**Kick-off: benchtop swinging-bucket centrifuge, 4 × 100 mL**

Small clinics and teaching laboratories spin blood, urine and cell suspensions at the bench, a few runs an hour. They need a compact centrifuge that one person can load, start and clean. We plan for 3,000 a year.

**What it must do**
- Take sixteen capped blood tubes at once (13 × 100 mm, cap 16 mm across, 109 mm overall), or four 100 mL vessels, 38 mm across and 106 mm tall. Each of the four places carries up to 170 g, including any carrier.
- Give at least 2,500 × g at the closed end of the blood tubes.
- Run from 230 V mains through an IEC 60320 C14 inlet and draw no more than 250 W. Samples need no refrigeration.

**Where it stands**
- On a bench area 360 mm wide and 450 mm deep, mains lead excluded.
- Under a wall cupboard 600 mm above the bench, with the lid fully open.
- It weighs no more than 25 kg, so that it can be carried to another bench.

**Safety**
- The lid can't be opened while the rotor turns, and stays locked if the power fails. Staff must then be able to free the samples by hand.
- A rotor that breaks stays inside. IEC 61010-1 and IEC 61010-2-020 apply.
- The contents of one broken 100 mL vessel stay in the chamber, away from motor and electrics.

**Handling and cleaning**
- The lid stays open by itself and shuts with one hand, with 30 N at most.
- Everything that holds the samples lifts out and survives the autoclave, 20 minutes at 121 °C. The rest is wiped with 70% ethanol.

Processes, materials and suppliers are open.

# The design

**How small can the circle be?**

The tubes settle the rotor. In its carrier a capped tube reaches 47 mm above the bucket's pivot and 62 mm below it. Four tubes with their caps are 35 mm across. As a bucket swings out, the caps' inner edge sweeps a radius of 50 mm about the pivot. With pivots 70 mm from the axis, that edge comes within 20 mm of the centre, while the neighbour's caps reach 17.5 mm to the side. With a pivot radius under about 64 mm they would collide even at 90°.

The tube ends then spin at 132 mm. The brief's 2,500 × g would need 4,120 rpm there. I choose 4,400 rpm (461 rad/s), which gives 0.132 × 461² / 9.81 = 2,860 × g. A larger circle would allow a lower speed but widen chamber, ring and lid together.

From here the width adds up. The bucket's rounded bottom edge passes 142 mm from the axis on its way up. The bowl's wall is at 146, the guard ring runs from 150 to 152, and the housing's outer face is at 158. Lid and front panel make it 320 wide.

**Where the motor goes**

A motor beside the chamber with a belt needs 304 mm for the ring and 100 for the motor, so 404 against the 360 allowed. Behind the chamber, the same 404 and the 72 mm of the front panel exceed the 450 of depth. Height is freer, so the motor stands under the bowl and carries the rotor on its own shaft. The main board lies in front of it, under the bowl's edge. I buy a three-phase induction motor of 150 W, which has no brushes to wear, and drive it from an inverter.

Users won't balance the load perfectly, so the motor stands on three soft rubber mounts of 20 N/mm. Motor and loaded rotor weigh about 6 kg: √(60,000 / 6) = 100 rad/s, or 950 rpm in the vertical direction. I estimate the other critical speeds below 1,300 rpm. The rotor crosses them early, and an accelerometer cuts the drive if it shakes.

**Four kilonewtons on a peg**

A bucket weighs about 195 g, and I allow 190 g of load. With the centre of mass near 90 mm, the pull is 0.385 × 0.09 × 461² = 7.4 kN, so I size each of its two pegs for 4 kN. Pegs fixed in the bucket would have only 9 mm of wall to sit in. The yoke's arms are 17 mm thick there, so the pegs sit in the yoke and the buckets have grooves that drop over them.

Each peg is hardened 420 stainless, 8 mm where the bucket hangs and 10 in the arm. The load acts 4 mm from the far edge of the 9 mm relief behind the collar: 4,000 × 4 / 71.6 = 224 MPa. The notch about doubles that to 450, far below the 1,300 MPa or so at which hardened 420 yields; its life over many starts is to be tested.

The yoke is 7075-T6. Milled from solid it would start as about 5 kg of bar and end as 1.3 kg, so at 3,000 a year I forge it, then turn and mill the faces that matter. The buckets, also 7075-T6, are impact extruded and machined. Both are anodised, the buckets in their natural colour.

The yoke sits on a 1:2.5 cone, steep enough to release when the nut comes off. A 4 mm cross pin carries the torque. If the yoke misses the pin, it rests 8.5 mm high and its nut seat lies 0.5 mm above the end of the shaft, so the nut can't start.

**Air in, spills out**

At 200 W the chamber must be flushed with air. The rotor itself is the fan: air comes through slots in base and rear wall, past the motor, up round its neck, and out under the rear of the lid. I estimate 9 L/s, which would warm by 200 / (1.2 × 1,005 × 0.009) = 18 K. The flow is still to be measured.

That air path is a hole in the bowl's floor, just where spills collect. A sealed bellows would keep liquid out but stop the air. Instead the 1 mm stainless bowl has a sill 7 mm high round the hole, and a rubber hood on the motor's neck overhangs it. The pool behind the sill holds just under 400 mL. On the deck above, the front edge is bent up so that drips don't reach the controls.

**A lid that stays shut without power**

A solenoid that holds the lid shut lets go when the power fails. One that pulls the lock open must beat about 65 N over 5.6 mm, and stay energised while the lid is up if the hooks are to be out of its way. I use a spring to pull two hooks shut, and a worm gearmotor with an eccentric cam to withdraw them. Either state then needs no current. The hooks are 3 mm hardened stainless on one cross shaft, and reach about 7 mm over strikers in the lid. The pull passes almost through the shaft, so it doesn't turn them open. Switches for lid and lock, in series with the motor's thermal switch, enable the inverter.

After a power failure a cord pulls the hooks back. It runs straight from the left hook to a plug in the front panel, 105 mm above the bench. With the plug under the base, the front corner would have to be drawn over the bench's edge, where 17 kg can fall. The plug lies flush, so that only a blade in the notch beside it lifts it; its seat needs a slide in the panel's mould. The lock's 65 N over 5.6 mm become about 60 N over the cord's 6.2 mm, so the cord ends in a loop that takes the screwdriver as a handle. A drop of hot glue holds the loop in the plug's hollow back, so that it comes out with the plug; loose, it would hang 50 mm behind the hole. The cord would also free the lid while the rotor still runs down, so a label beside the plug must tell staff to look through the sight glass first and wait until the rotor stands still. Two torsion springs carry the lid, and ears on its liner stop it at 60°.

**Making and assembling it**

Chassis, housing, brackets and lock frame are laser cut and bent, which needs no large press tools. Each keeps one thickness, and the bent tabs of housing and lock frame have reliefs beside them. Bowl and liner are pressed, because a wipeable chamber needs round corners. Base, front panel, lid shell, knobs and adapters are injection moulded with draft and even walls; the three large ones are flame-retardant ABS. Gasket and hood are moulded EPDM. Motor, mounts, gearmotor, switches, encoders, display and mains inlet are bought.

The chassis comes first, with guard ring, hinge brackets and inlet. Then follow motor, main board, bowl and hood, and the housing with its gasket. The front panel goes on as one unit with controls and lock, and comes off forwards for service once the base is off. Four screws from below clamp base, chassis and housing together. The rotor and then the lid come last.

**Check against the brief**

- Load: sixteen tubes or four vessels fit, and the pegs are sized for 190 g a place. The strength of yoke and buckets and the pegs' life are to be tested.
- Acceleration: 2,860 × g at the tube ends at 4,400 rpm; whether the motor holds that speed against the air's drag is to be tested.
- Bench area: met, 320 × 402 mm, or 409 deep with the lid open.
- Cupboard: met, 504 mm high with the lid open.
- Mass: about 17 kg by estimate, with 20 kg as my ceiling; to be weighed.
- Power: 230 V through a C14 inlet, met; the draw is rated at 200 W and is to be tested.
- Lid lock, containment and the two standards: to be tested. One loaded bucket carries 0.5 × 0.385 × 41.5² = 330 J into the ring. A yoke that breaks frees all four, so 1,300 J besides its own; whether the 2 mm ring holds that has to be worked out first. The cord can open the lid on a turning rotor, which the brief rules out: I must ask the buyer whether tool and label suffice, or else the release needs a catch that holds until the rotor stands still.
- Release by hand: provided at the front, with the machine in place; the pull of about 60 N is to be tested.
- Spill of 100 mL: the sill holds it with the machine level and the rotor at rest. If a vessel breaks in a run, spray can leave with the air, which misses the brief: each bucket that holds a vessel needs a sealed cap of at most 190 − 170 = 20 g, to be tested. Over the tubes, where the brief asks for none, such caps would collide at 90°. A full 400 mL would reach the brim.
- Lid: by estimate the springs hold it open with about 2.5 N to spare at its front edge, and it takes about 12 N to close; to be tested.
- Autoclave: adapters, buckets and yoke lift out, and their materials suit 121 °C, but the pegs' shrink fit vanishes at that heat and a retaining compound must hold them. To be tested over many cycles.
- Ethanol: to be tested, above all on the sight glass and the painted edges.

Other weak spots are open too. The buckets clear the bowl by only 4 mm as they swing up, and the soft mounts use some of that. An unbalanced rotor could strike it, so rubber stops must limit the motor's sway; their gap has to be worked out. Chamber air leaves unfiltered; the bucket mouths are threaded for aerosol caps, but none is included, and the buyer has yet to say whether the samples need a filter. With the lid open, only the controller keeps the cam from releasing the hooks. If it fails, the lid has to push them aside, and that force must be worked out against the brief's 30 N. Nothing is costed.

The model below has neither the stops, the caps, the cord's loop nor the label yet, and besides the tests, sums and questions above, three steps hold up its release:

1. Fit the stops and run the worst unbalance.
2. Add the caps and break a vessel at full speed.
3. Free the lid by its cord with the machine in place.

design.py (build123d, millimetres) builds the pieces and their assembly, and ends with product, the parts list, where each made piece names the folder of its shop programs. Its other words: bodies: what moves as one, the first standing still; joins: how the copies of a body hold; joints: a tree, each at 0 in the pose drawn; stops: copies that meet at the end of a range; followers: pushed along until they touch; springs: their two ends; cables: drawn only; order: each copy with the way it comes from, and how far; show: about six seconds of the product at work; bends: pressed aside as the other moves; yearly: how many are made in a year; spec: the ratings, loads, sizes and flows of such a product; harnesses: wires and cables with their ends, holds and runs, cut to length. Part 1 of 3:

FILE: design.py
import math
from functools import cache

from build123d import *


# Body: the origin lies on the bench, under the rotor's axis
HALF, REAR, JOINT_Y = 160, 161, -165  # JOINT_Y: where the front panel meets housing and lid
FOOT_H, BASE_TOP, DECK, SHOULDER, CROWN = 10, 42, 206, 236, 6
WALL, DRAFT = 3, 1  # mouldings
SEAM_X, SEAM_W, SEAM_DEPTH = 136, 0.8, 0.5
POST_Y, POST_BULGE, FRONT_Y, BOW, LEAN = -200, (151, -211.5), -218, 10, 9
SIDE_DRAFT = 1.5
BASE_INSET, BASE_TAPER, BASE_FRONT_TAPER, BASE_BOW = 1, 8, 2, 1
GRIP_R, GRIP_SLOPE = 360, 42
FEET = [(x, y) for x in (-105, 105) for y in (-185, 128)]
TOWERS = [(x, y) for x in (-136, 136) for y in (-102, 102)]
PLUG_D, PLUG_SINK = 14, 1.5  # emergency release
PLUG_FACE = Plane((-124, -225.77, 105), x_dir=(1, -0.135, 0), z_dir=(-0.135, -1, 0.046))  # lies on the front panel's outer face

# Steel work
PLATE_T, HOUSING_T, BRACKET_T = 2, 1.5, 3
HOUSING_HALF, TAB_W, TAB_TO, REAR_LAP, LAP_HALF = 158, 28, 128, 20, 120
DAM_H, DAM_HALF, FOAM, FOAM_GAP = 5.5, 145, (290, 5, 1.5), 1  # the deck's front edge is bent up, so that spills run off its sides
DECK_SCREWS, DECK_TAB = [(x, -153) for x in (-90, 90)], (24, 19)
CHASSIS_HALF, CHASSIS_FRONT, MOTOR_HOLE_D = 152, -210, 112
WALL_Y = REAR - HOUSING_T  # outer face of the rear wall
LAP_SCREWS = [(x, 193) for x in (-90, 90)]
BRACKET_SCREWS = [(132, z) for z in (148, 174)]
FRAME_SCREWS = [(x, -194) for x in (-70, 70)]
VENT_W, VENT_H, VENT_PITCH = 4, 50, 12
INLET_AT, INLET_CUT, INLET_DEPTH, EARTH_AT = (70, 72), (47, 28), 24, (75, 92)  # snap-in IEC C14 inlet
FLOOR_TIES, FRAME_TIES = [*[(x, y) for x in (105, -105) for y in (60, -30)], (-86, -20)], [(-85, 5, 0), (70, 5, 0), (-50, -14, 90)]
BOWL_TAB, HOUSING_TAB, FRAME_TAB, FLOOR_TAB, TAB_H = (110, 15), (-140, 100), (100, 70), (112, -140), 10  # earth tabs 6.3
M3_CLEAR, M4_CLEAR, M3_CLINCH, M4_CLINCH = 3.4, 4.5, 4.2, 5.4

# Chamber
BOWL_R, BOWL_T, BOWL_FLOOR, BOWL_CORNER, BOWL_LIP_R = 146, 1, 94, 16, 3
BOWL_HOLE_R, SILL_R, SILL_H = 29, 33, 7
RING_R, RING_TOP, RING_BAND, RING_LEG = 150, 200, 80, 15  # RING_LEG in degrees
FLANGE_R, BOWL_SCREW_R, BOWL_EAR_W, BOWL_LUG_T = 153, 161, 16, 3  # four ears are screwed to lugs on the ring
BOWL_EARS = [Rot(Z=45 + 90 * k) * Pos(BOWL_SCREW_R, 0) for k in range(4)]
MOUTH_R, DECK_HOLE_R, GASKET_R, GASKET_H, GASKET_RIBS, RIB_H = 132.5, 137, 145, 3, (135, 138), 0.8
LIP_R, LIP_H, LIP_END = 141, 3.6, 40  # the lid bends the lip down by 1.6; at the rear it is as low as the ribs, and the air leaves over it
SKIRT_T, SKIRT_L, SKIRT_SQUEEZE, BEAD_SQUEEZE = 2, 8, 0.9, 0.6  # the skirt plugs into the bowl, and a bead presses on its flange
BOOT_R, BOOT_H, BOOT_T = 41, 8, 2  # the rotor draws 9 L/s in between sill and boot

# Drive
MOTOR_D, MOTOR_Z, NECK_D, NECK_TOP = 100, (24, 84), 40, 108
# The soft mounts settle 1 under their load, and put the critical speeds below 1300 rpm.
MOUNT_D, MOUNT_H, MOUNT_THREAD, MOUNT_STUD, MOUNT_R, MOTOR_FLANGE_T = 15, 20, 4, 13, 65, 5
MOUNTS = [(MOUNT_R * math.cos(math.radians(a)), MOUNT_R * math.sin(math.radians(a))) for a in (90, 210, 330)]
CONE_D, CONE_TOP_D, CONE_L, SHAFT_THREAD, SHAFT_TOP = 20, 12, 20, 8, 145  # a cone of 1:2.5 lets go by itself
DRIVE_PIN_D, DRIVE_PIN_L, DRIVE_PIN_Z, DRIVE_SLOT = 4, 30, 116.5, (34, 4.2, 9)  # a rotor that misses the pin stands too high for the nut to start

# Rotor
RPM, ROTOR_ANGLE, PIVOT_R, PIVOT_Z = 4400, 6, 70, 173
YOKE_R, YOKE_TOP, YOKE_BOTTOM, YOKE_BELLY_R = 90, 182, 112, 34
DISH_R, DISH_CORNER, DISH_LIP_R, HUB_SLOPE = 68, 24, 10, 14
HUB_BOTTOM, HUB_R, HUB_TOP, HUB_FLAT_R, HUB_RING = 110, 18, 141, 30, (13.5, 143)
NUT_SEAT, NUT_WELL_R, NUT_D, NUT_FLANGE, NUT_AF, NUT_H, NUT_CHAMFER = 137, 11, 19, 4, 13, 12, 3.5
SLOT_W, SLOT_END, SLOT_CORNER = 60, 41, 14
RELIEF_SIDE, RELIEF_FLOOR, RELIEF_TOP, RELIEF_CORNER = 47, 79, 179, 10.5
PEG_D, PEG_L, PEG_TIP, PEG_SHANK, PEG_PRESS, PEG_COLLAR, PEG_RELIEF = 8, 22, 25, 10, 0.01, (12, 0.7), (9, 1)

# Bucket, adapter and tube: z = 0 is the pivot
BUCKET_D, BUCKET_BOTTOM, BUCKET_FLOOR, BUCKET_RIM, BUCKET_CORNER = 49, -69.5, -65, 23, 6.5
COLLAR_D, COLLAR_Z, MOUTH_THREAD, MOUTH_RELIEF = 58, (-7, 10), (54, 2), (51, 4)  # M54 x 2 for an aerosol cap
BORE_D, LOBE_D, LOBE_R, FLOOR_CORNER, LEAD_IN = 40, 18, 13.5, 3, 0.6  # takes a 100 mL vessel of 38
GROOVE_W, GROOVE_FLOOR, GROOVE_FLARE, BUCKET_LIFT = 8.2, 24.6, (2, 4), 74
TUBE_HOLE, TUBE_MOUTH, TUBE_SEAT, ADAPTER_TOP, ADAPTER_WALL, ADAPTER_DRAFT = 13.3, 13.9, -62, 12, 1.4, 0.5  # 13 x 100 blood tube
STEM_D, STEM_HEAD, STEM_TOP, ADAPTER_FOOT = 4.5, (6, 3), 51, (4, 7)
TUBE_D, TUBE_L, CAP_D, CAP_H, CAP_OVER = 12.6, 100, 16, 19, 9
LOBES = [(LOBE_R * math.cos(math.radians(a)), LOBE_R * math.sin(math.radians(a))) for a in (45, 135, 225, 315)]

# Lid, drawn shut
HINGE_Y, HINGE_Z, OPEN = 150, 223, 60
ROD_D, ROD_L, ROD_CHAMFER, PIVOT_HOLE = 8, 312, 1.5, 8.2
LUG_X, LUG_R, LUG_FOOT, CHEEK, CHEEK_END = 147.7, 7, 136, (25, 16), 7.3
LINER_T, LINER_R, LINER_Z, LINER_HALF, LINER_EAR, LINER_FLANGE_TOP = 1.2, 2.4, 211, 146, 156, 231.5
LINER_FRONT, LINER_REAR, LINER_BEND = -162.5, 160.5, LINER_R + LINER_T
DISH = [(108, 0), (89, 16), (26, 16), (16, 23)]  # radius and depth
GLASS_D, GLASS_TOP_D, GLASS_FLANGE_D = 22, 28, 32
SKIRT_Z, LID_FRONT, LID_REAR = 208, -163.5, 164
LID_SCREWS = [(x, y) for x in (-115, 115) for y in (-114, 114)]
HOOK_X, LATCH_SLOT, STRIKER = 133, (5, 12), (20, 16, 2)
MAGNET_AT, MAGNET = (-52, 228), (28, 9, 1)
RIB_Y, RIB_Z = 123, 230
WIRE_D, COIL_R, COIL_PITCH, SPRING_X, PRELOAD = 2.6, 6.3, 2.8, 70, 105
LID_LEG, LEG_DIP, LEG_LEVER = 26, 30, 22  # the springs lift a second rod in the liner
COIL_TURNS = 20.25 + LEG_DIP / 360
COIL_L = COIL_TURNS * COIL_PITCH
BAR = Pos(0, HINGE_Y, HINGE_Z) * Rot(X=LEG_DIP) * Pos(0, -LEG_LEVER, COIL_R + (WIRE_D + ROD_D) / 2)
ROD_HOLES = [(HINGE_Y, HINGE_Z), (BAR.position.Y, BAR.position.Z)]
LINER_SLOTS = [(side * x, y, size) for side in (-1, 1)  # for the hooks
               for x, y, size in ((HOOK_X, LINER_FRONT, (LATCH_SLOT[0], 2 * LINER_BEND, LATCH_SLOT[1])), (SPRING_X, HINGE_Y - 3, (5, 23, LINER_BEND)))]
SEAT_Y, SEAT_D, SEAT_T = 138, 10, 1
DECK_LEG = (HINGE_Z - DECK - SEAT_T - (COIL_R + WIRE_D / 2) * math.sin(math.radians(OPEN))) / math.cos(math.radians(OPEN))

# Controls, on the plane of the scooped face: x, up the slope, out of the face
SLOPE = 32
FACE = Plane((0, -231, 153), x_dir=(1, 0, 0), z_dir=(0, -math.cos(math.radians(SLOPE)), math.sin(math.radians(SLOPE))))
SCOOP_HALF, SCOOP_SPAN, SCOOP_ENDS = 140, (-4, 110), [(-221.5, 176), (-223, 246)]
KNOBS, KNOB_D, KNOB_TOP_D, KNOB_Z, KNOB_SEAT = [(-61, 36), (61, 36)], 33, 29, (-4, 17), 6
KEYS, KEY_D, KEY_Z = [(-18, 23), (18, 23)], 15.5, (-9, 2)
KEY_SKIRT, CATCH = -5, 1.5  # flanges behind the panel keep knobs and keys on their stems
STANDBY, STANDBY_SIZE, STANDBY_TOP = (117, 6), (15, 13), -2
WINDOW_AT, WINDOW, PANE, PANE_SEAT = (0, 66), (53, 18), (59, 24, 1.5), -3.5
CONTROL_Z, BOARD_T = -16, 1.6
CONTROL_OUTLINE = [(-84, 8), (84, 8), (98, -3), (126, -3), (126, 20), (84, 20), (84, 80), (-84, 80)]
CONTROL_SCREWS = [(-38, 16), (38, 16), (-70, 64), (70, 64), (100, 10)]
PANEL_SCREWS, FRAME_DEPTH = [(x, u) for x in (-95, 95) for u in (-21, 31)], -44
ENCODER_D, ENCODER_FLAT, ENCODER_H, ENCODER_PUSH, KEY_STEM_D, KEY_STEM_H, KEY_PUSH = 6, 1.5, 25, 0.5, 3.5, 11, 0.3
DOME_D, DOME_T, DOME_RISE, DOME_PRELOAD = 10, 0.08, 0.3, 0.02  # the encoder's snap dome
CONTACT_Z, ENCODER_TIP, ENCODER_COLLAR = 1, (2, 1), (8, 0.5)
DOME_SEAT, TIP_Z = CONTACT_Z + ENCODER_PUSH + DOME_PRELOAD - DOME_RISE, CONTACT_Z + ENCODER_PUSH + DOME_T
ENCODER_STOP = TIP_Z + ENCODER_TIP[1] + ENCODER_COLLAR[1]

# Lid lock, in y and z about its shaft with the hooks shut
LOCK_Y, LOCK_Z, LOCK_SWING = -157.5, 182, 22
FRAME_HALF, FRAME_FRONT, FRAME_FOOT, EAR_X, EAR_ROOT = 122, -210, -185, 128.3, (176, 195.5)
FRAME_WINDOW = [(-29, 19), (74, 38)]
CONTROL_PLUGS = {"J1": (-28, 27), "J2": (-6, 13), "J3": (-50, 14), "J4": (-59, 14)}  # main board, lock motor, lock switch and lid switch
HOOK_T, LOCK_SHAFT_D, LOCK_SHAFT_AF, NOSE_H, SPACER_L = 3, 8, 6, 7.5, 3
LOCK_SHAFT_ENDS, LOCK_SHAFT_TAP = (HOOK_X - HOOK_T / 2, HOOK_X + HOOK_T / 2 - 0.2), [(3, 8), (2.5, 11)]
NOSE = LINER_Z + LINER_T + STRIKER[2] - LOCK_Z
TAIL, TAIL_L, SPRING_EYE, CORD_EYE = 15, 35, (30, -11.5), (-15, 8)
CAM_AT, CAM_T, CAM_GAP = (20, -26), 6, 2.9
CAM_LOW = -CAM_AT[1] - TAIL - 1  # the cam stands clear, so that the spring presses the switch right home
CAM_HIGH = CAM_AT[0] * math.sin(math.radians(LOCK_SWING)) - CAM_AT[1] * math.cos(math.radians(LOCK_SWING)) - TAIL
GEARBOX, GEARBOX_SCREWS = (32, 46, 22), [(y, z) for y in (-9, 9) for z in (9, -24)]
SWITCH_AT, SWITCH, SWITCH_SCREWS, SWITCH_PUSH = (14, -22), (20, 10, 6.4), [(-4.75, -2.5), (4.75, -2.5)], 0.8
ANCHOR_AT, ANCHOR_L, LOCK_SPRING_D, LOCK_WIRE_D = (31, -55), 12, 8, 0.9
# The lid switch lets go with the lid 6 ajar; the hooks can't shut under a lid that is less than 10 ajar.
LID_SWITCH_AT, LID_SWITCH, LID_PLUNGER_D, LID_SWITCH_PUSH = (-116, 217.5), (12, 8, 16), 4, 1.5

# Electrics on the chassis
MAIN_AT, MAIN_SIZE, MAIN_Z = (0, -128), (170, 104), 50
MAIN_SCREWS = [(x, y) for x in (-79, 79) for y in (-46, 46)]
MODULE_AT, MODULE, MODULE_GAP, MODULE_ROWS, MODULE_SCREWS = (13.25, 9.75), (44.4, 22, 5.4), 3, (-11.75, 13.5), [(-20, 0), (20, 0)]  # SDIP-25L, on the main board
SINK, SINK_BASE, FIN_T, FINS = (48, 40, 24), 4, 1.6, 6
RESISTOR_AT, RESISTOR, RESISTOR_SCREWS = (-20, 114), (50, 14, 15), [(-20, -10.5), (20, 10.5)]
SENSOR_AT, SENSOR_TURN = (-58, 34), 60
SOCKETS_AT, SOCKETS, EARTH_TAB = (0, -50, 76), (48, 20, 14), (MOTOR_D / 2 + 2, 0, 76)

UP = (Align.CENTER, Align.CENTER, Align.MIN)
DOWN = (Align.CENTER, Align.CENTER, Align.MAX)


def across(x):
    """The plane across the product at x, drawn in y and z."""
    return Plane.YZ.offset(x)


def facing(y):
    """The plane at y that faces the user, drawn in x and z."""
    return Plane.XZ.offset(-y)


def turned(angle, y, z):
    """The point (y, z), turned about the x axis."""
    c, s = math.cos(math.radians(angle)), math.sin(math.radians(angle))
    return y * c - z * s, y * s + z * c


def folded(points, t, r):
    """The section of a sheet whose middle runs through the points, with an inner bend radius r."""
    with BuildSketch(mode=Mode.PRIVATE) as section:
        with BuildLine():
            FilletPolyline(points, radius=r + t / 2)
        trace(line_width=t)
    return section.sketch


def outline(points, radii=None):
    """A closed polygon; radii: {corner's number: radius}."""
    with BuildSketch(mode=Mode.PRIVATE) as shape:
        with BuildLine():
            Polyline(points, close=True)
        make_face()
        for k, r in (radii or {}).items():
            fillet(shape.vertices().sort_by_distance((*points[k], 0))[0], r)
    face = shape.face()
    return face if face.normal_at().Z > 0 else -face


def spun(profile):
    """A profile in radius and height, revolved about z."""
    with BuildPart(mode=Mode.PRIVATE) as part:
        with BuildSketch(Plane.XZ):
            add(profile)
        revolve(axis=Axis.Z)
    return part.part


def bore(plane, places, d, depth):
    """Round holes from a plane, along its normal."""
    with BuildPart(mode=Mode.PRIVATE) as holes:
        with BuildSketch(plane):
            with Locations(*places):
                Circle(d / 2)
        extrude(amount=depth)
    return holes.part


def beside(at, places):
    return [(at[0] + a, at[1] + b) for a, b in places]


@cache
def under_crown(inset):
    """All that lies under the arched top of lid and panel."""
    r = (HALF**2 + CROWN**2) / (2 * CROWN)
    with BuildPart(mode=Mode.PRIVATE) as part:
        with BuildSketch(Plane.XZ):
            with Locations((0, SHOULDER + CROWN - r)):
                Circle(r - inset)
            Rectangle(2 * HALF + 20, 600, mode=Mode.INTERSECT)
        extrude(amount=300, both=True)
    return part.part


def plan(forward, rear, inset, narrow=0, bow=BOW):
    """The outline from above: bowed front, corner posts and sides."""
    post = (HALF - (JOINT_Y - POST_Y + forward) * math.tan(math.radians(SIDE_DRAFT)) - narrow, POST_Y - forward)
    side = HALF + 10 * math.tan(math.radians(SIDE_DRAFT)) if rear < 0 else post[0]
    seam = (SEAM_X - narrow / 2, FRONT_Y - forward)
    with BuildSketch(mode=Mode.PRIVATE) as shape:
        with BuildLine():
            Line((side, rear), post)
            ThreePointArc(post, (POST_BULGE[0] - 0.75 * narrow, POST_BULGE[1] - forward), seam)
            mirror(about=Plane.YZ)
            ThreePointArc(seam, (0, seam[1] - bow), (-seam[0], seam[1]))
            Line((side, rear), (-side, rear))
        make_face()
        if inset:
            offset(amount=-inset, kind=Kind.INTERSECTION)
    face = shape.face()
    return face if face.normal_at().Z > 0 else -face


def seams(rear=REAR + 10):
    """Two thin slabs in which the seam lines of panel, lid and base lie."""
    with BuildPart(mode=Mode.PRIVATE) as slabs:
        with Locations((-SEAM_X, rear), (SEAM_X, rear)):
            Box(SEAM_W, 420, 260, align=(Align.CENTER, Align.MAX, Align.MIN))
    return slabs.part


# ---------------------------------------------------------------- body


@cache
def base_body(inset):
    """The base as a solid, with a grip scooped into each side."""
    with BuildPart(mode=Mode.PRIVATE) as part:
        with BuildSketch(Plane.XY.offset(BASE_TOP)):
            add(plan(LEAN, REAR + BASE_INSET, BASE_INSET + inset))
        with BuildSketch(Plane.XY.offset(FOOT_H)):
            add(plan(LEAN - BASE_FRONT_TAPER, REAR - BASE_TAPER, BASE_INSET + inset, BASE_TAPER, BASE_BOW))
        loft(ruled=True)
        split(bisect_by=Plane.XY.offset(FOOT_H + inset))
        for turn in (0, 180):
            with Locations(Rot(Z=turn) * Pos(HALF, 0, BASE_TOP) * Rot(Y=90 - GRIP_SLOPE) * Pos(GRIP_R, 0, 0)):
                Cylinder(GRIP_R + inset, 160, mode=Mode.SUBTRACT)
    return part.part


def chassis_plan(margin=0):
    h, front = CHASSIS_HALF + margin, CHASSIS_FRONT - margin
    return outline([(-h, REAR + 5), (-h, front + 25), (-h + 25, front), (h - 25, front), (h, front + 25), (h, REAR + 5)], dict.fromkeys((1, 2, 3, 4), 5))


def make_base():
    seat = BASE_TOP - PLATE_T
    with BuildPart() as base:
        add(base_body(0))
        add(base_body(WALL), mode=Mode.SUBTRACT)
        add(seams(POST_Y) - base_body(SEAM_DEPTH), mode=Mode.SUBTRACT)
        with BuildSketch(Plane.XY.offset(seat)):
            add(chassis_plan(0.5))
        extrude(amount=WALL, mode=Mode.SUBTRACT)
        with Locations(*[(x, y, FOOT_H + WALL) for x, y in FEET]):  # posts carry the chassis on the feet
            Cone(10, 9.6, seat - FOOT_H - WALL, align=UP)
            Cone(7.8, 8.2, seat - FOOT_H - WALL, align=UP, mode=Mode.SUBTRACT)
        with Locations(*[(x, y, FOOT_H + 1) for x, y in TOWERS]):  # screw wells
            Cone(8, 7.5, seat - FOOT_H - 1, align=UP)
        with Locations(*[(x, y, FOOT_H) for x, y in TOWERS]):
            Cone(5.5, 5, seat - WALL - FOOT_H, align=UP, mode=Mode.SUBTRACT)
        add(bore(Plane.XY, TOWERS, M4_CLEAR, BASE_TOP), mode=Mode.SUBTRACT)
        with BuildSketch(Plane.XY.offset(FOOT_H)):  # air inlet
            with GridLocations(VENT_PITCH, 0, 9, 1):
                SlotOverall(VENT_H, VENT_W, rotation=90)
        extrude(amount=WALL, mode=Mode.SUBTRACT)
    return base.part


def tie_slots():
    """Two slots leave a bar, round which a cable tie goes."""
    with BuildSketch(mode=Mode.PRIVATE) as slots:
        with GridLocations(0, 7, 1, 2):
            SlotOverall(7, 3)
    return slots.sketch


def make_chassis():
    """Floor and rear wall."""
    floor, top = BASE_TOP - PLATE_T, DECK - HOUSING_T - 2
    with BuildPart() as chassis:
        with BuildSketch(Plane.YZ):
            add(folded([(CHASSIS_FRONT, floor + PLATE_T / 2), (WALL_Y - PLATE_T / 2, floor + PLATE_T / 2), (WALL_Y - PLATE_T / 2, top)], PLATE_T, PLATE_T))
        extrude(amount=CHASSIS_HALF, both=True)
        with BuildSketch():
            add(chassis_plan())
        extrude(amount=DECK, mode=Mode.INTERSECT)
        with BuildSketch(facing(WALL_Y)):
            with Locations((0, top)):
                RectangleRounded(2 * (HOUSING_HALF - HOUSING_T) - 1, top - BASE_TOP - 2 * PLATE_T, 2, align=(Align.CENTER, Align.MAX))
        extrude(amount=PLATE_T)
        with BuildSketch(facing(WALL_Y)):
            with Locations((-40, 85), (-40, 150)), GridLocations(VENT_PITCH, 0, 13, 1):
                SlotOverall(VENT_H, VENT_W, rotation=90)
            with Locations(INLET_AT):
                RectangleRounded(*INLET_CUT, 1)
            with Locations(*LAP_SCREWS):
                Circle(M4_CLINCH / 2)
            with Locations(*[(side * x, z) for x, z in BRACKET_SCREWS for side in (-1, 1)]):
                Circle(M4_CLEAR / 2)
        extrude(amount=PLATE_T, mode=Mode.SUBTRACT)
        for places, d in (([(0, 0)], MOTOR_HOLE_D), (MOUNTS + TOWERS + FRAME_SCREWS, M4_CLEAR), ([EARTH_AT], 4),
                          (beside(MAIN_AT, MAIN_SCREWS) + beside(RESISTOR_AT, RESISTOR_SCREWS), M3_CLINCH)):
            add(bore(Plane.XY.offset(floor), places, d, PLATE_T), mode=Mode.SUBTRACT)
        with BuildSketch(Plane.XY.offset(floor)):
            with Locations(*FLOOR_TIES):
                add(tie_slots(), rotation=90)
        extrude(amount=PLATE_T, mode=Mode.SUBTRACT)
    return chassis.part


def make_guard_ring():
    """Catches the fragments of a burst rotor and carries the bowl."""
    with BuildPart() as ring:
        with BuildSketch(Plane.XZ):
            with Locations((RING_R, BASE_TOP)):
                Rectangle(PLATE_T, RING_TOP - BASE_TOP, align=Align.MIN)
        revolve(axis=Axis.Z)
        for k in range(4):
            with Locations(Pos(Z=BASE_TOP) * Rot(Z=45 + RING_LEG / 2 + 90 * k)):
                Cylinder(RING_R + 10, RING_TOP - RING_BAND - BASE_TOP, arc_size=90 - RING_LEG, align=None, mode=Mode.SUBTRACT)
    return ring.part


def bowl_ear():
    with BuildSketch(mode=Mode.PRIVATE) as ear:
        Circle(BOWL_EAR_W / 2)
        Rectangle(BOWL_SCREW_R - RING_R - 0.5, BOWL_EAR_W, align=(Align.MAX, Align.CENTER))
    return ear.sketch


def make_bowl_lug():
    """Welded to the guard ring and tapped M4."""
    with BuildPart() as lug:
        with BuildSketch():
            add(bowl_ear())
            Circle(2, mode=Mode.SUBTRACT)
            with Locations((-BOWL_SCREW_R, 0)):
                Circle(RING_R + PLATE_T, mode=Mode.SUBTRACT)
        extrude(amount=BOWL_LUG_T)
    return lug.part


def bowl_section(hole=BOWL_HOLE_R, rim=FLANGE_R):
    t, sill, inner, outer = BOWL_T, BOWL_FLOOR + SILL_H, BOWL_LIP_R, BOWL_LIP_R + BOWL_T
    mitre = t * math.tan(math.radians(22.5))
    return outline([(hole, sill), (SILL_R, sill), (SILL_R + SILL_H, BOWL_FLOOR), (BOWL_R, BOWL_FLOOR), (BOWL_R, RING_TOP + t), (rim, RING_TOP + t), (rim, RING_TOP), (BOWL_R + t, RING_TOP),
                    (BOWL_R + t, BOWL_FLOOR - t), (SILL_R + SILL_H - mitre, BOWL_FLOOR - t), (SILL_R - mitre, sill - t), (hole, sill - t)],
                   {1: outer, 2: inner, 3: BOWL_CORNER, 4: outer, 7: inner, 8: BOWL_CORNER + t, 9: outer, 10: inner})


def make_bowl():
    with BuildPart() as bowl:
        with BuildSketch(Plane.XZ):
            add(bowl_section())
        revolve(axis=Axis.Z)
        with BuildSketch(Plane.XY.offset(RING_TOP)):
            with Locations(*BOWL_EARS):
                add(bowl_ear())
                Circle(M4_CLEAR / 2, mode=Mode.SUBTRACT)
        extrude(amount=BOWL_T)
    return bowl.part


def make_housing():
    t, front = HOUSING_T, JOINT_Y + 0.3
    x, top = HOUSING_HALF - t / 2, DECK - t / 2
    tab = [(TAB_TO, 0), (HOUSING_HALF, 0), (HOUSING_HALF, 4 * t), (HOUSING_HALF - t, 4 * t), (HOUSING_HALF - t, t), (TAB_TO, t)]
    with BuildPart() as housing:
        with BuildSketch(facing(REAR)):
            add(folded([(-x, BASE_TOP), (-x, top), (x, top), (x, BASE_TOP)], t, t))
        extrude(amount=REAR - front)
        for at_x, at_y in TOWERS:  # screw tabs
            side = math.copysign(1, at_x)
            with Locations((side * x, at_y, BASE_TOP)):
                Box(2 * t, TAB_W + 2 * t, 3 * t, align=UP, mode=Mode.SUBTRACT)
            with BuildSketch(facing(at_y)):
                add(outline([(side * a, BASE_TOP + h) for a, h in tab], {1: 2 * t, 4: t}))
            extrude(amount=TAB_W / 2, both=True)
        with Locations((0, REAR, DECK)):
            Box(2 * (LAP_HALF + t), 8 * t, 2 * t, mode=Mode.SUBTRACT)
        with BuildSketch(Plane.YZ):  # rear flange
            add(folded([(REAR - 6 * t, top), (REAR - t / 2, top), (REAR - t / 2, DECK - REAR_LAP)], t, t))
        extrude(amount=LAP_HALF, both=True)
        with Locations((0, JOINT_Y + FOAM_GAP, DECK)):
            Box(2 * (DAM_HALF + t), 6 * t, 2 * t, mode=Mode.SUBTRACT)
        with BuildSketch(Plane.YZ):  # the dam
            add(outline(beside((JOINT_Y + FOAM_GAP, DECK), [(3 * t, 0), (3 * t, -t), (0, -t), (0, DAM_H), (t, DAM_H), (t, 0)]), {2: 2 * t, 5: t}))
        extrude(amount=DAM_HALF, both=True)
        with BuildSketch(Plane.XY.offset(DECK)):
            Circle(DECK_HOLE_R)
            with Locations(*[(side * (LUG_X + BRACKET_T / 2), LUG_FOOT - 2) for side in (-1, 1)]):
                Rectangle(BRACKET_T + 2, 40, align=(Align.CENTER, Align.MIN))
        extrude(amount=-t, mode=Mode.SUBTRACT)
        add(bore(Plane.XY.offset(BASE_TOP), TOWERS, M4_CLINCH, t), mode=Mode.SUBTRACT)
        add(bore(facing(REAR), LAP_SCREWS, M4_CLEAR, t), mode=Mode.SUBTRACT)
        add(bore(Plane.XY.offset(DECK), DECK_SCREWS, M4_CLEAR, -t), mode=Mode.SUBTRACT)
    return housing.part


def make_spring_seat():
    """Spot-welded to the deck and left bare; a lid spring stands on it."""
    with BuildPart() as seat:
        Cylinder(SEAT_D / 2, SEAT_T, align=UP)
    return seat.part


def lip_section():
    top = DECK + GASKET_H
    return outline([(LIP_R - 1.6, top - 1), (LIP_R - 0.2, top - 1), (GASKET_R + 0.5, top + LIP_H - 0.6), (GASKET_R, top + LIP_H)])


def make_gasket():
    top, under, low, skirt = DECK + GASKET_H, DECK - HOUSING_T, RING_TOP + BOWL_T + 0.3, BOWL_R + SKIRT_SQUEEZE
    ribs = [p for r in GASKET_RIBS for p in ((r - 1, top), (r - 0.25, top + RIB_H), (r + 0.25, top + RIB_H), (r + 1, top))]
    bead = [(FLANGE_R - 0.6, low), (FLANGE_R - 1.3, RING_TOP + BOWL_T - BEAD_SQUEEZE), (FLANGE_R - 1.8, RING_TOP + BOWL_T - BEAD_SQUEEZE), (FLANGE_R - 2.5, low)]
    with BuildPart() as gasket:
        with BuildSketch(Plane.XZ):
            add(lip_section())
        revolve(axis=Axis.Z)
        with Locations((0, LIP_END, top + RIB_H)):
            Box(2 * HALF, HALF, LIP_H, align=(Align.CENTER, Align.MIN, Align.MIN), mode=Mode.SUBTRACT)
        with BuildSketch(Plane.XZ):
            add(outline([(GASKET_R, top), (GASKET_R, DECK), (DECK_HOLE_R, DECK), (DECK_HOLE_R, under), (FLANGE_R, under), (FLANGE_R, low), *bead, (skirt + 0.2, low),
                         (skirt, low - SKIRT_L + 2), (skirt - 1.4, low - SKIRT_L), (skirt - SKIRT_T, low - SKIRT_L), (skirt - SKIRT_T - 0.2, low), (LIP_R, low),
                         (MOUTH_R, under - 1), (MOUTH_R, top), *ribs], {0: 1.2, 16: 1.5, 17: 1.2}))
        revolve(axis=Axis.Z)
    return gasket.part


def make_boot():
    """A hood on the motor's neck: it sheds spills outside the bowl's sill, and lets the motor sway."""
    neck, t, low = 0.95 * NECK_D / 2, BOOT_T, NECK_TOP - BOOT_H
    with BuildPart() as boot:
        with BuildSketch(Plane.XZ):
            add(outline([(neck, NECK_TOP), (BOOT_R - 0.1, NECK_TOP - 1), (BOOT_R, low), (BOOT_R - t + 0.2, low), (BOOT_R - t, NECK_TOP - 1 - t), (neck + 3, NECK_TOP - t), (neck + 2.8, low), (neck, low)],
                        {1: 2 * t, 4: t, 5: 1}))
        revolve(axis=Axis.Z)
    return boot.part


# ---------------------------------------------------------------- front panel and controls


def scoop(back):
    """What is taken away to leave the hollow control face."""
    rows = []
    for u, (y, z) in zip(SCOOP_SPAN, SCOOP_ENDS):
        middle, end = FACE.from_local_coords((0, u, 0)), Vector(0, y, z)
        rows.append([end - (SCOOP_HALF, 0, 0), 2 * middle - end, end + (SCOOP_HALF, 0, 0)])
    return Solid.extrude(Face.make_bezier_surface(rows), FACE.z_dir * 70).moved(Pos(Y=back))


@cache
def panel_body(inset):
    """The panel as a solid; it runs 10 on past its rear edge."""
    top = SHOULDER + 10
    with BuildPart(mode=Mode.PRIVATE) as part:
        for z in (BASE_TOP - 2, top):
            with BuildSketch(Plane.XY.offset(z)):
                add(plan(LEAN * (SHOULDER - z) / (SHOULDER - BASE_TOP), JOINT_Y + 10, inset))
        loft(ruled=True)
        add(under_crown(inset), mode=Mode.INTERSECT)
        add(scoop(1.1 * inset), mode=Mode.SUBTRACT)
    return part.part


def panel_bosses():
    """Bosses for control board and lock frame, and the seat of the display pane."""
    with BuildPart(mode=Mode.PRIVATE) as bosses:
        with Locations(FACE):
            with Locations(*[(*at, CONTROL_Z) for at in CONTROL_SCREWS]):
                Cone(3.1, 3.6, 30, align=UP)
            with Locations(*[(*at, FRAME_DEPTH) for at in PANEL_SCREWS]):
                Cone(4.3, 4.9, 60, align=UP)
            with Locations((*WINDOW_AT, PANE_SEAT)):
                Box(*PANE[:2], 6, align=UP)
        add(panel_body(WALL / 2), mode=Mode.INTERSECT)
    with BuildPart(mode=Mode.PRIVATE) as cores:
        with Locations(FACE):
            with Locations(*[(*at, CONTROL_Z) for at in CONTROL_SCREWS]):
                Cone(1.15, 0.9, 25, align=UP)
            with Locations(*[(*at, FRAME_DEPTH) for at in PANEL_SCREWS]):
                Cylinder(2.5, 9, align=UP)
                Cone(2.45, 1.3, 60, align=UP)
        add(panel_body(WALL - 0.3), mode=Mode.INTERSECT)
    return bosses.part, cores.part


def make_panel():
    bosses, cores = panel_bosses()
    with BuildPart(mode=Mode.PRIVATE) as marks:
        with BuildSketch(FACE.offset(-2)):  # the dials' ticks grow toward more time and more speed
            for k in range(6):
                for at in KNOBS:
                    with Locations(Pos(*at) * Rot(Z=40 - 12 * k) * Pos(0, KNOB_D / 2 + 6)):
                        Rectangle(3.2, 0.8 + 0.5 * k)
        extrude(amount=12)
        add(seams())
        add(panel_body(SEAM_DEPTH), mode=Mode.SUBTRACT)
    with BuildPart() as panel:
        add(panel_body(0))
        add(panel_body(WALL), mode=Mode.SUBTRACT)
        add(bosses)
        add(cores, mode=Mode.SUBTRACT)
        add(marks.part, mode=Mode.SUBTRACT)
        with BuildSketch(FACE.offset(-12)):
            with Locations(*KNOBS):
                Circle(KNOB_D / 2 + 0.5)
            with Locations(*KEYS):
                Circle(KEY_D / 2 + 0.3)
            with Locations(STANDBY):
                Ellipse(*[size / 2 + 0.3 for size in STANDBY_SIZE])
            with Locations(WINDOW_AT):
                RectangleRounded(*WINDOW, 1)
        extrude(amount=24, mode=Mode.SUBTRACT)
        with Locations(PLUG_FACE):  # the release plug lies flush, and a blade in the notch lifts it
            Cylinder(PLUG_D / 2 + 2.7, 2 * PLUG_SINK, mode=Mode.SUBTRACT)
            Cylinder(PLUG_D / 2, 4 * WALL, mode=Mode.SUBTRACT)
            with Locations((PLUG_D / 2 + 2.5, 0)):
                Box(3, 3, 4.4, mode=Mode.SUBTRACT)
        split(bisect_by=facing(JOINT_Y))
        split(bisect_by=Plane.XY.offset(BASE_TOP))
    return panel.part


def make_pane():
    with BuildPart() as pane:
        with BuildSketch():
            RectangleRounded(*PANE[:2], 1)
        extrude(amount=-PANE[2])
    return pane.part


def d_shape(d, flat):
    with BuildSketch(mode=Mode.PRIVATE) as shape:
        Circle(d / 2)
        split(bisect_by=Plane.XZ.offset(flat - d / 2))
    return shape.sketch


def make_knob():
    (low, top), r, top_r, wall = KNOB_Z, KNOB_D / 2, KNOB_TOP_D / 2, 2
    shaft_end = CONTROL_Z + ENCODER_H
    with BuildPart() as knob:
        with BuildSketch(Plane.XZ):
            with BuildLine():
                Polyline((top_r - 1.5, top - 1), (top_r + 0.3, top - 3), (r, low + CATCH), (r + CATCH, low + CATCH), (r + CATCH, low), (r - wall, low),
                         (top_r - wall + 0.3, top - 3.5), (0, top - 2.5), (0, top))
                TangentArc((0, top), (top_r - 1.5, top - 1), tangent=(1, 0))
            make_face()
        revolve(axis=Axis.Z)
        with PolarLocations(r + 0.4, 24, start_angle=7.5), Locations(Pos(Z=low + CATCH + 0.2) * Rot(Y=-6)):  # grip flutes
            Cone(0.5, 1, top - low, align=UP, mode=Mode.SUBTRACT)
        with Locations((0, 0, shaft_end - KNOB_SEAT)):
            Cone(4.5, 4.8, top - 2 - shaft_end + KNOB_SEAT, align=UP)
        with BuildSketch(Plane.XY.offset(low)):  # D shaft of 6
            add(d_shape(ENCODER_D - 0.08, ENCODER_FLAT))
        extrude(amount=shaft_end - low, mode=Mode.SUBTRACT)
        with Locations((0, 0, shaft_end)):
            with Locations((0, -0.6)):
                Cone(2, 1.9, top - 2.5 - shaft_end, align=UP, mode=Mode.SUBTRACT)
    return knob.part


def key_socket(top):
    """The boss that is pressed on a tactile switch's stem of 3.5."""
    with BuildPart(mode=Mode.PRIVATE) as socket:
        with Locations((0, 0, KEY_Z[0])):
            Cone(2.8, 3, top - KEY_Z[0], align=UP)
            Cylinder(KEY_STEM_D / 2 - 0.03, CONTROL_Z + KEY_STEM_H - KEY_Z[0], align=UP, mode=Mode.SUBTRACT)
            Cone(1.3, 1.2, top - KEY_Z[0], align=UP, mode=Mode.SUBTRACT)
    return socket.part


def make_key():
    low, top, r, wall = KEY_SKIRT, KEY_Z[1], KEY_D / 2, 1.5
    with BuildPart() as key:
        with BuildSketch(Plane.XZ):
            with BuildLine():
                Polyline((r - 0.2, top - 1), (r, low + 1.2), (r + CATCH, low + 1.2), (r + CATCH, low), (r - wall, low), (r - wall - 0.2, top - 2), (0, top - 2), (0, top))
                TangentArc((0, top), (r - 0.2, top - 1), tangent=(1, 0))
            make_face()
        revolve(axis=Axis.Z)
        add(key_socket(top - 2))
    return key.part


def standby_body(inset):
    """It moves square to the control board; its top lies parallel to the panel's front."""
    with BuildPart(mode=Mode.PRIVATE) as part:
        for z, taper in ((KEY_Z[0] - 1, 0), (STANDBY_TOP + 8, 0.3)):
            with BuildSketch(Plane.XY.offset(z)):
                Ellipse(*[size / 2 - inset - taper for size in STANDBY_SIZE])
        loft(ruled=True)
        split(bisect_by=Plane((0, 0, STANDBY_TOP), z_dir=(0.12, -math.sin(math.radians(SLOPE)), math.cos(math.radians(SLOPE)))).offset(-inset), keep=Keep.BOTTOM)
    return part.part


def make_standby_key():
    with BuildPart() as key:
        add(standby_body(0))
        with BuildSketch(Plane.XY.offset(KEY_Z[0])):  # a catch behind the panel
            with Locations((-1, STANDBY_SIZE[1] / 2)):
                Rectangle(1.6, 2 * CATCH + 1)
        extrude(amount=KEY_SKIRT - KEY_Z[0], taper=1)
        add(standby_body(1.2), mode=Mode.SUBTRACT)
        add(key_socket(STANDBY_TOP + 3) & standby_body(0.6))
        split(bisect_by=Plane.XY.offset(KEY_Z[0]))
    return key.part


def make_control_board():
    """Carries display, encoders, keys and the lock's driver."""
    with BuildPart() as board:
        with BuildSketch():
            add(outline(CONTROL_OUTLINE))
            with Locations(*CONTROL_SCREWS):
                Circle(1.6, mode=Mode.SUBTRACT)
            with Locations(*KNOBS), GridLocations(0, 11.2, 1, 2):  # the encoders' lugs
                Circle(1.3, mode=Mode.SUBTRACT)
        extrude(amount=BOARD_T)
    return board.part


def make_main_board():
    """Mains filter, rectifier, inverter and low-voltage supply."""
    with BuildPart() as board:
        with BuildSketch():
            Rectangle(*MAIN_SIZE)
            with Locations(*MAIN_SCREWS):
                Circle(1.6, mode=Mode.SUBTRACT)
        extrude(amount=BOARD_T)
    return board.part


def sink_section():
    w, h = SINK[1] / 2, SINK[2]
    fins = [w - k * (2 * w - FIN_T) / (FINS - 1) for k in range(FINS)]
    return [(-w, 0), (w, 0), *[p for y in fins for p in ((y, SINK_BASE), (y, h), (y - FIN_T, h), (y - FIN_T, SINK_BASE))][1:-1]]


def make_heat_sink():
    """Screwed to the inverter module with thermal paste; its 4 W warm it by 30 K."""
    with BuildPart() as sink:
        with BuildSketch(Plane.YZ):
            add(outline(sink_section()))
        extrude(amount=SINK[0] / 2, both=True)
        add(bore(Plane.XY, MODULE_SCREWS, 3, SINK_BASE), mode=Mode.SUBTRACT)
    return sink.part


# ---------------------------------------------------------------- lid


def lid_body(inset):
    slope = math.tan(math.radians(DRAFT)) * (SHOULDER + 10 - SKIRT_Z)
    with BuildPart(mode=Mode.PRIVATE) as part:
        for z, taper in ((SKIRT_Z - 1, 0), (SHOULDER + 10, slope)):
            with BuildSketch(Plane.XY.offset(z)):
                with Locations((0, LID_REAR - inset - taper)):
                    Rectangle(2 * (HALF - inset - taper), 340, align=(Align.CENTER, Align.MAX))
        loft(ruled=True)
        add(under_crown(inset), mode=Mode.INTERSECT)
        fillet([e for e in part.edges() if e.center().Z > SHOULDER - 5 and e.center().Y > LID_FRONT], max(2 - inset, 0.5))
    return part.part


def make_lid_shell():
    seat = LINER_Z + LINER_T
    with BuildPart(mode=Mode.PRIVATE) as inside:
        with Locations(*[(x, y, seat) for x, y in LID_SCREWS]):
            Cone(4.2, 4.6, 30, align=UP)
        for y in (-RIB_Y, RIB_Y):  # cross ribs
            with BuildSketch(Plane.YZ):
                Polygon((y - 0.8, RIB_Z), (y + 0.8, RIB_Z), (y + 1, RIB_Z + 12), (y - 1, RIB_Z + 12), align=None)
            extrude(amount=HOOK_X - 8, both=True)
        add(lid_body(WALL / 2), mode=Mode.INTERSECT)
    with BuildPart() as shell:
        add(lid_body(0))
        add(lid_body(WALL), mode=Mode.SUBTRACT)
        add(inside.part)
        add(seams() - under_crown(SEAM_DEPTH), mode=Mode.SUBTRACT)
        with Locations(*[(x, y, seat) for x, y in LID_SCREWS]):
            Cone(1.7, 1.45, SHOULDER - seat, align=UP, mode=Mode.SUBTRACT)
        add(bore(Plane.XY.offset(SHOULDER), [(0, 0)], GLASS_TOP_D, 10), mode=Mode.SUBTRACT)
        with BuildSketch(Plane.YZ):  # the rear corner clears the deck as the lid swings
            add(outline(lid_side()))
        extrude(amount=HALF + 1, both=True, mode=Mode.INTERSECT)
    return shell.part


def lid_side():
    top = SHOULDER + 10
    return [(LID_FRONT, SKIRT_Z), (HINGE_Y + 5, SKIRT_Z), (LID_REAR - WALL - 1, HINGE_Z - 2), (LID_REAR + 1, HINGE_Z - 2), (LID_REAR + 1, top), (LID_FRONT + 0.5, top)]


def liner_form():
    """The liner as pressed, before it is pierced."""
    t, mid, bend = LINER_T, LINER_Z + LINER_T / 2, LINER_BEND
    front, rear, side = LINER_FRONT + t / 2, LINER_REAR - t / 2, LINER_HALF - t / 2
    with BuildPart(mode=Mode.PRIVATE) as liner:
        with BuildSketch(Plane.YZ):
            add(folded([(front, LINER_FLANGE_TOP), (front, mid), (rear, mid), (rear, LINER_FLANGE_TOP)], t, LINER_R))
        extrude(amount=LINER_HALF - bend, both=True)
        with BuildSketch(facing(LINER_REAR - bend)):
            add(folded([(-side, LINER_FLANGE_TOP), (-side, mid), (side, mid), (side, LINER_FLANGE_TOP)], t, LINER_R))
        extrude(amount=LINER_REAR - LINER_FRONT - 2 * bend)
        for y, top in ((LINER_FRONT + t, SHOULDER + CROWN), (LINER_REAR, LINER_FLANGE_TOP)):  # the rear flange's ears stop the lid on the lugs
            with BuildSketch(facing(y)):
                with Locations((0, LINER_Z + bend)):
                    Rectangle(2 * LINER_EAR, top - LINER_Z - bend, align=(Align.CENTER, Align.MIN))
            extrude(amount=t)
        add(under_crown(WALL + 0.4), mode=Mode.INTERSECT)
        add(bore(Plane.XY.offset(LINER_Z), [(0, 0)], 2 * DISH[0][0] + 12, t), mode=Mode.SUBTRACT)
        add(spun(folded([(r, mid + depth) for r, depth in [(DISH[0][0] + 8, 0), *DISH, (0, DISH[-1][1])]], t, LINER_R)))
    return liner.part


def make_liner():
    with BuildPart() as liner:
        add(liner_form())
        for places, d in (([(0, 0)], GLASS_D), (LID_SCREWS, M4_CLEAR)):
            add(bore(Plane.XY.offset(LINER_Z), places, d, 30), mode=Mode.SUBTRACT)
        add(bore(across(-HALF), ROD_HOLES, PIVOT_HOLE, 2 * HALF), mode=Mode.SUBTRACT)
        for x, y, size in LINER_SLOTS:
            with Locations((x, y, LINER_Z)):
                Box(*size, align=UP, mode=Mode.SUBTRACT)
    return liner.part


def make_striker():
    """Spot-welded behind each slot; the hook bears on it."""
    with BuildPart() as striker:
        with BuildSketch():
            RectangleRounded(*STRIKER[:2], 2)
        extrude(amount=STRIKER[2])
    return striker.part


def make_hinge_cheek():
    """Two are welded into each rear corner of the liner: one doubles the stop's ear, the other ties it to the pivot."""
    with BuildPart() as cheek:
        with BuildSketch():
            with Locations((CHEEK_END, 0)):
                RectangleRounded(*CHEEK, 1, align=(Align.MAX, Align.CENTER))
            Circle(PIVOT_HOLE / 2, mode=Mode.SUBTRACT)
        extrude(amount=PLATE_T)
    return cheek.part


def make_sight_glass():
    low, top = LINER_Z + DISH[-1][1], SHOULDER + CROWN
    seat, ceiling, small, large = low + LINER_T, top - WALL - 0.1, GLASS_D / 2 - 0.5, GLASS_TOP_D / 2 - 0.2
    with BuildPart() as glass:
        with BuildSketch(Plane.XZ):
            add(outline([(0, top), (large - 0.1, top), (large, ceiling), (GLASS_FLANGE_D / 2 - 0.1, ceiling), (GLASS_FLANGE_D / 2, seat), (small, seat), (small, low), (small - 1.5, low),
                         (small - 1.8, top - WALL), (0, top - WALL)]))
        revolve(axis=Axis.Z)
    return glass.part


def make_bracket(side):
    """Hinge bracket: only its lug shows. The liner's ear stops on the back of the lug."""
    t, wall, top, low = BRACKET_T, WALL_Y - PLATE_T, 186, 136
    ear, stop = LINER_REAR - LINER_T - HINGE_Y, LINER_Z + LINER_BEND - HINGE_Z
    back = [turned(-OPEN, a, h) for a, h in ((LUG_R, LUG_R), (LUG_R, stop), (ear + 7, stop))]
    with BuildPart() as bracket:
        with BuildSketch(Plane.XY.offset(low)):
            add(folded([(side * 120, wall - t / 2), (side * (LUG_X + t / 2), wall - t / 2), (side * (LUG_X + t / 2), LUG_FOOT)], t, t))
        extrude(amount=top - low)
        with BuildSketch(across(side * (LUG_X + t / 2))):
            add(outline([(LUG_FOOT, top), (HINGE_Y + back[2][0], top), *beside((HINGE_Y, HINGE_Z), [back[2], back[1], turned(-OPEN, LUG_R, 0), (0, 0), turned(-20, -LUG_R, 0)]), (LUG_FOOT, DECK)], {3: 0.3}))
            with Locations((HINGE_Y, HINGE_Z)):
                Circle(LUG_R)
                Circle(PIVOT_HOLE / 2, mode=Mode.SUBTRACT)
        extrude(amount=t / 2, both=True)
        add(bore(facing(wall), [(side * x, z) for x, z in BRACKET_SCREWS], M4_CLINCH, t), mode=Mode.SUBTRACT)
    return bracket.part


def make_left_bracket():
    return make_bracket(-1)


def make_right_bracket():
    return make_bracket(1)


def make_hinge_rod():
    """One is the pivot, and the springs lift the other; the shell's sides keep both in."""
    with BuildPart() as rod:
        Cylinder(ROD_D / 2, ROD_L)
        chamfer(rod.edges().filter_by(GeomType.CIRCLE), ROD_CHAMFER)
    return rod.part


def make_lid_spring():
    """One leg stands on the deck, the other lifts the lid."""
    with BuildPart() as spring:
        with BuildSketch(across(-WIRE_D / 2 - 0.02)):
            Circle(COIL_R + WIRE_D / 2 + 0.02)
            Circle(COIL_R - WIRE_D / 2 - 0.02, mode=Mode.SUBTRACT)
        extrude(amount=COIL_L + WIRE_D + 0.04)
        add(Rot(X=LEG_DIP) * bore(Plane.XZ, [(COIL_L, COIL_R)], WIRE_D, LID_LEG))
        add(bore(Plane.XY, [(0, COIL_R)], WIRE_D, -DECK_LEG))
    return spring.part

# ---------------------------------------------------------------- lid lock


def make_lock_frame():
    """Stainless, so that the lid's magnet reaches the sensor on the control board."""
    t, rear = PLATE_T, JOINT_Y - PLATE_T / 2
    on_slope = FACE.from_local_coords((0, 0, FRAME_DEPTH - t / 2))
    slope = [(y, on_slope.Z + (y - on_slope.Y) / math.tan(math.radians(SLOPE))) for y in (FRAME_FRONT + t / 2, rear)]
    pivot = (LOCK_Y, LOCK_Z)
    under = DECK - HOUSING_T
    ear_front, ear_top, low = JOINT_Y + 3.5 - LOCK_Y, under - 0.5 - LOCK_Z, ANCHOR_AT[1] - 7  # the deck backs the ears against the hooks' pull
    with BuildPart() as frame:
        with BuildSketch(Plane.YZ):
            add(folded([(FRAME_FOOT, BASE_TOP + t / 2), (slope[0][0], BASE_TOP + t / 2), *slope, (rear, SHOULDER)], t, t))
        extrude(amount=FRAME_HALF, both=True)
        with BuildSketch(facing(JOINT_Y)):  # closes the back of the panel
            with Locations((0, DECK + 1)):
                Rectangle(2 * LINER_EAR, 40, align=(Align.CENTER, Align.MIN))
            with Locations(*[(side * (HOOK_X + HOOK_T / 2), LOCK_Z + NOSE + 4) for side in (-1, 1)]):  # wide enough to slip a hook on its shaft
                RectangleRounded(LATCH_SLOT[0] + HOOK_T, 12.4, 1, mode=Mode.SUBTRACT)
        extrude(amount=t)
        add(under_crown(WALL + 0.4), mode=Mode.INTERSECT)
        with BuildSketch(facing(JOINT_Y)):
            with Locations(LID_SWITCH_AT):
                Rectangle(*LID_SWITCH[:2])
            with Locations(*[(x, under + t) for x, y in DECK_SCREWS]):
                Rectangle(DECK_TAB[0] + 2 * t, DECK_TAB[1] + 3 * t, align=(Align.CENTER, Align.MAX))
        extrude(amount=t, mode=Mode.SUBTRACT)
        for x, y in DECK_SCREWS:  # two tabs are screwed under the deck; without these screws and those of its foot, the front comes off forward
            with BuildSketch(across(x)):
                add(folded([(rear, under + 2 * t), (rear, under - t / 2), (JOINT_Y + DECK_TAB[1], under - t / 2)], t, t))
            extrude(amount=DECK_TAB[0] / 2, both=True)
        for side in (-1, 1):  # the left ear carries switch and spring, the right one the gearmotor
            x = side * (EAR_X - t / 2)
            with BuildSketch(Plane.XY.offset(EAR_ROOT[0])):
                add(folded([(side * (FRAME_HALF - t), rear), (x, rear), (x, LOCK_Y)], t, t))
            extrude(amount=EAR_ROOT[1] - EAR_ROOT[0])
            with BuildSketch(across(x)):
                add(outline(beside(pivot, [(ear_front, low), (38, low), (38, -5), (12, ear_top), (ear_front, ear_top)]), dict.fromkeys(range(5), 3)))
            extrude(amount=t / 2, both=True)
        cam, switch = beside(pivot, [CAM_AT, SWITCH_AT])
        for plane, places, d, depth in (
                (across(-HALF), [pivot], PIVOT_HOLE, 2 * HALF), (across(EAR_X), [cam], 9, -t), (across(EAR_X), beside(cam, GEARBOX_SCREWS), M3_CLEAR, -t),
                (across(-EAR_X), beside(switch, SWITCH_SCREWS), 2, t), (across(-EAR_X), beside(pivot, [ANCHOR_AT]), M3_CLINCH, t),
                (FACE.offset(FRAME_DEPTH), PANEL_SCREWS, M4_CLEAR, -t), (Plane.XY.offset(BASE_TOP), FRAME_SCREWS, M4_CLINCH, t),
                (Plane.XY.offset(under), DECK_SCREWS, M4_CLINCH, -t)):
            add(bore(plane, places, d, depth), mode=Mode.SUBTRACT)
        with BuildSketch(FACE.offset(FRAME_DEPTH)):  # for the control board's plugs
            with Locations(FRAME_WINDOW[0]):
                RectangleRounded(*FRAME_WINDOW[1], 8)
            with Locations(*[Pos(x, u) * Rot(Z=turn) for x, u, turn in FRAME_TIES]):
                add(tie_slots())
        extrude(amount=-t, mode=Mode.SUBTRACT)
    return frame.part


def double_d(play):
    with BuildSketch(mode=Mode.PRIVATE) as shape:
        Circle(LOCK_SHAFT_D / 2 + play)
        Rectangle(LOCK_SHAFT_AF + 2 * play, 2 * LOCK_SHAFT_D, mode=Mode.INTERSECT)
    return shape.sketch


def make_hook():
    """The lid pulls in line with the shaft, so it can't turn the hook open; coming down, it pushes the nose's ramp aside."""
    with BuildPart() as hook:
        with BuildSketch():
            add(outline([(-6, -TAIL), (TAIL_L, -TAIL), (TAIL_L, -7), (6, 9), (-11, 14), (-11, NOSE), (3, NOSE), (6, NOSE + 0.8), (-2.5, NOSE + NOSE_H), (-22, NOSE + NOSE_H), (-22, 0)],
                        {0: 6, 1: 2, 2: 2, 3: 6, 4: 3, 5: 1.5, 7: 0.5, 8: 2, 9: 8, 10: 6}))
            add(double_d(0.05), mode=Mode.SUBTRACT)
            with Locations(SPRING_EYE, CORD_EYE):
                Circle(1.5, mode=Mode.SUBTRACT)
        extrude(amount=HOOK_T / 2, both=True)
    return hook.part


def make_lock_shaft():
    shoulder, end = LOCK_SHAFT_ENDS
    with BuildPart() as shaft:
        with BuildSketch():
            Circle(LOCK_SHAFT_D / 2)
        extrude(amount=shoulder)
        with BuildSketch(Plane.XY.offset(shoulder)):
            add(double_d(0))
        extrude(amount=end - shoulder)
        for d, depth in LOCK_SHAFT_TAP:
            add(bore(Plane.XY.offset(end), [(0, 0)], d, -depth), mode=Mode.SUBTRACT)
        mirror(about=Plane.XY)
    return shaft.part


def make_cam():
    r, throw = (CAM_HIGH + CAM_LOW) / 2, (CAM_HIGH - CAM_LOW) / 2
    with BuildPart() as cam:
        with Locations((0, throw)):
            Cone(r + 0.02, r - 0.04, CAM_T, align=UP)
            Cone(r - 2.4, r - 2.6, CAM_T - 2.5, align=UP, mode=Mode.SUBTRACT)
        Cone(5.3, 5.5, CAM_T - 1, align=UP)
        with BuildSketch():  # D shaft of 6
            add(d_shape(5.94, 0.5))
        extrude(amount=CAM_T, mode=Mode.SUBTRACT)
    return cam.part


# ---------------------------------------------------------------- rotor


def yoke_section():
    (ring_r, ring_top), floor = HUB_RING, HUB_TOP - (DISH_R - HUB_FLAT_R) * math.tan(math.radians(HUB_SLOPE))
    points = [(CONE_D / 2, HUB_BOTTOM), (HUB_R, HUB_BOTTOM), (HUB_R + 4, YOKE_BOTTOM), (YOKE_R, YOKE_BOTTOM), (YOKE_R, YOKE_TOP), (DISH_R, YOKE_TOP), (DISH_R, floor),
              (HUB_FLAT_R, HUB_TOP), (ring_r, HUB_TOP), (ring_r, ring_top), (NUT_WELL_R, ring_top), (NUT_WELL_R, NUT_SEAT),
              (CONE_TOP_D / 2, NUT_SEAT), (CONE_TOP_D / 2, HUB_BOTTOM + CONE_L)]
    return outline(points, {3: YOKE_BELLY_R, 4: 1, 5: DISH_LIP_R, 6: DISH_CORNER})


def yoke_slot():
    return outline([(SLOT_END, -SLOT_W / 2), (YOKE_R + 30, -SLOT_W / 2), (YOKE_R + 30, SLOT_W / 2), (SLOT_END, SLOT_W / 2)], {0: SLOT_CORNER, 3: SLOT_CORNER})


def yoke_relief():
    """The pocket in the back of an arm, from which the pegs' holes are drilled."""
    corner = RELIEF_FLOOR * math.sqrt(2) - RELIEF_SIDE
    return outline([(RELIEF_SIDE, corner), (corner, RELIEF_SIDE), (110, RELIEF_SIDE), (110, 110), (RELIEF_SIDE, 110)], {0: RELIEF_CORNER, 1: RELIEF_CORNER})
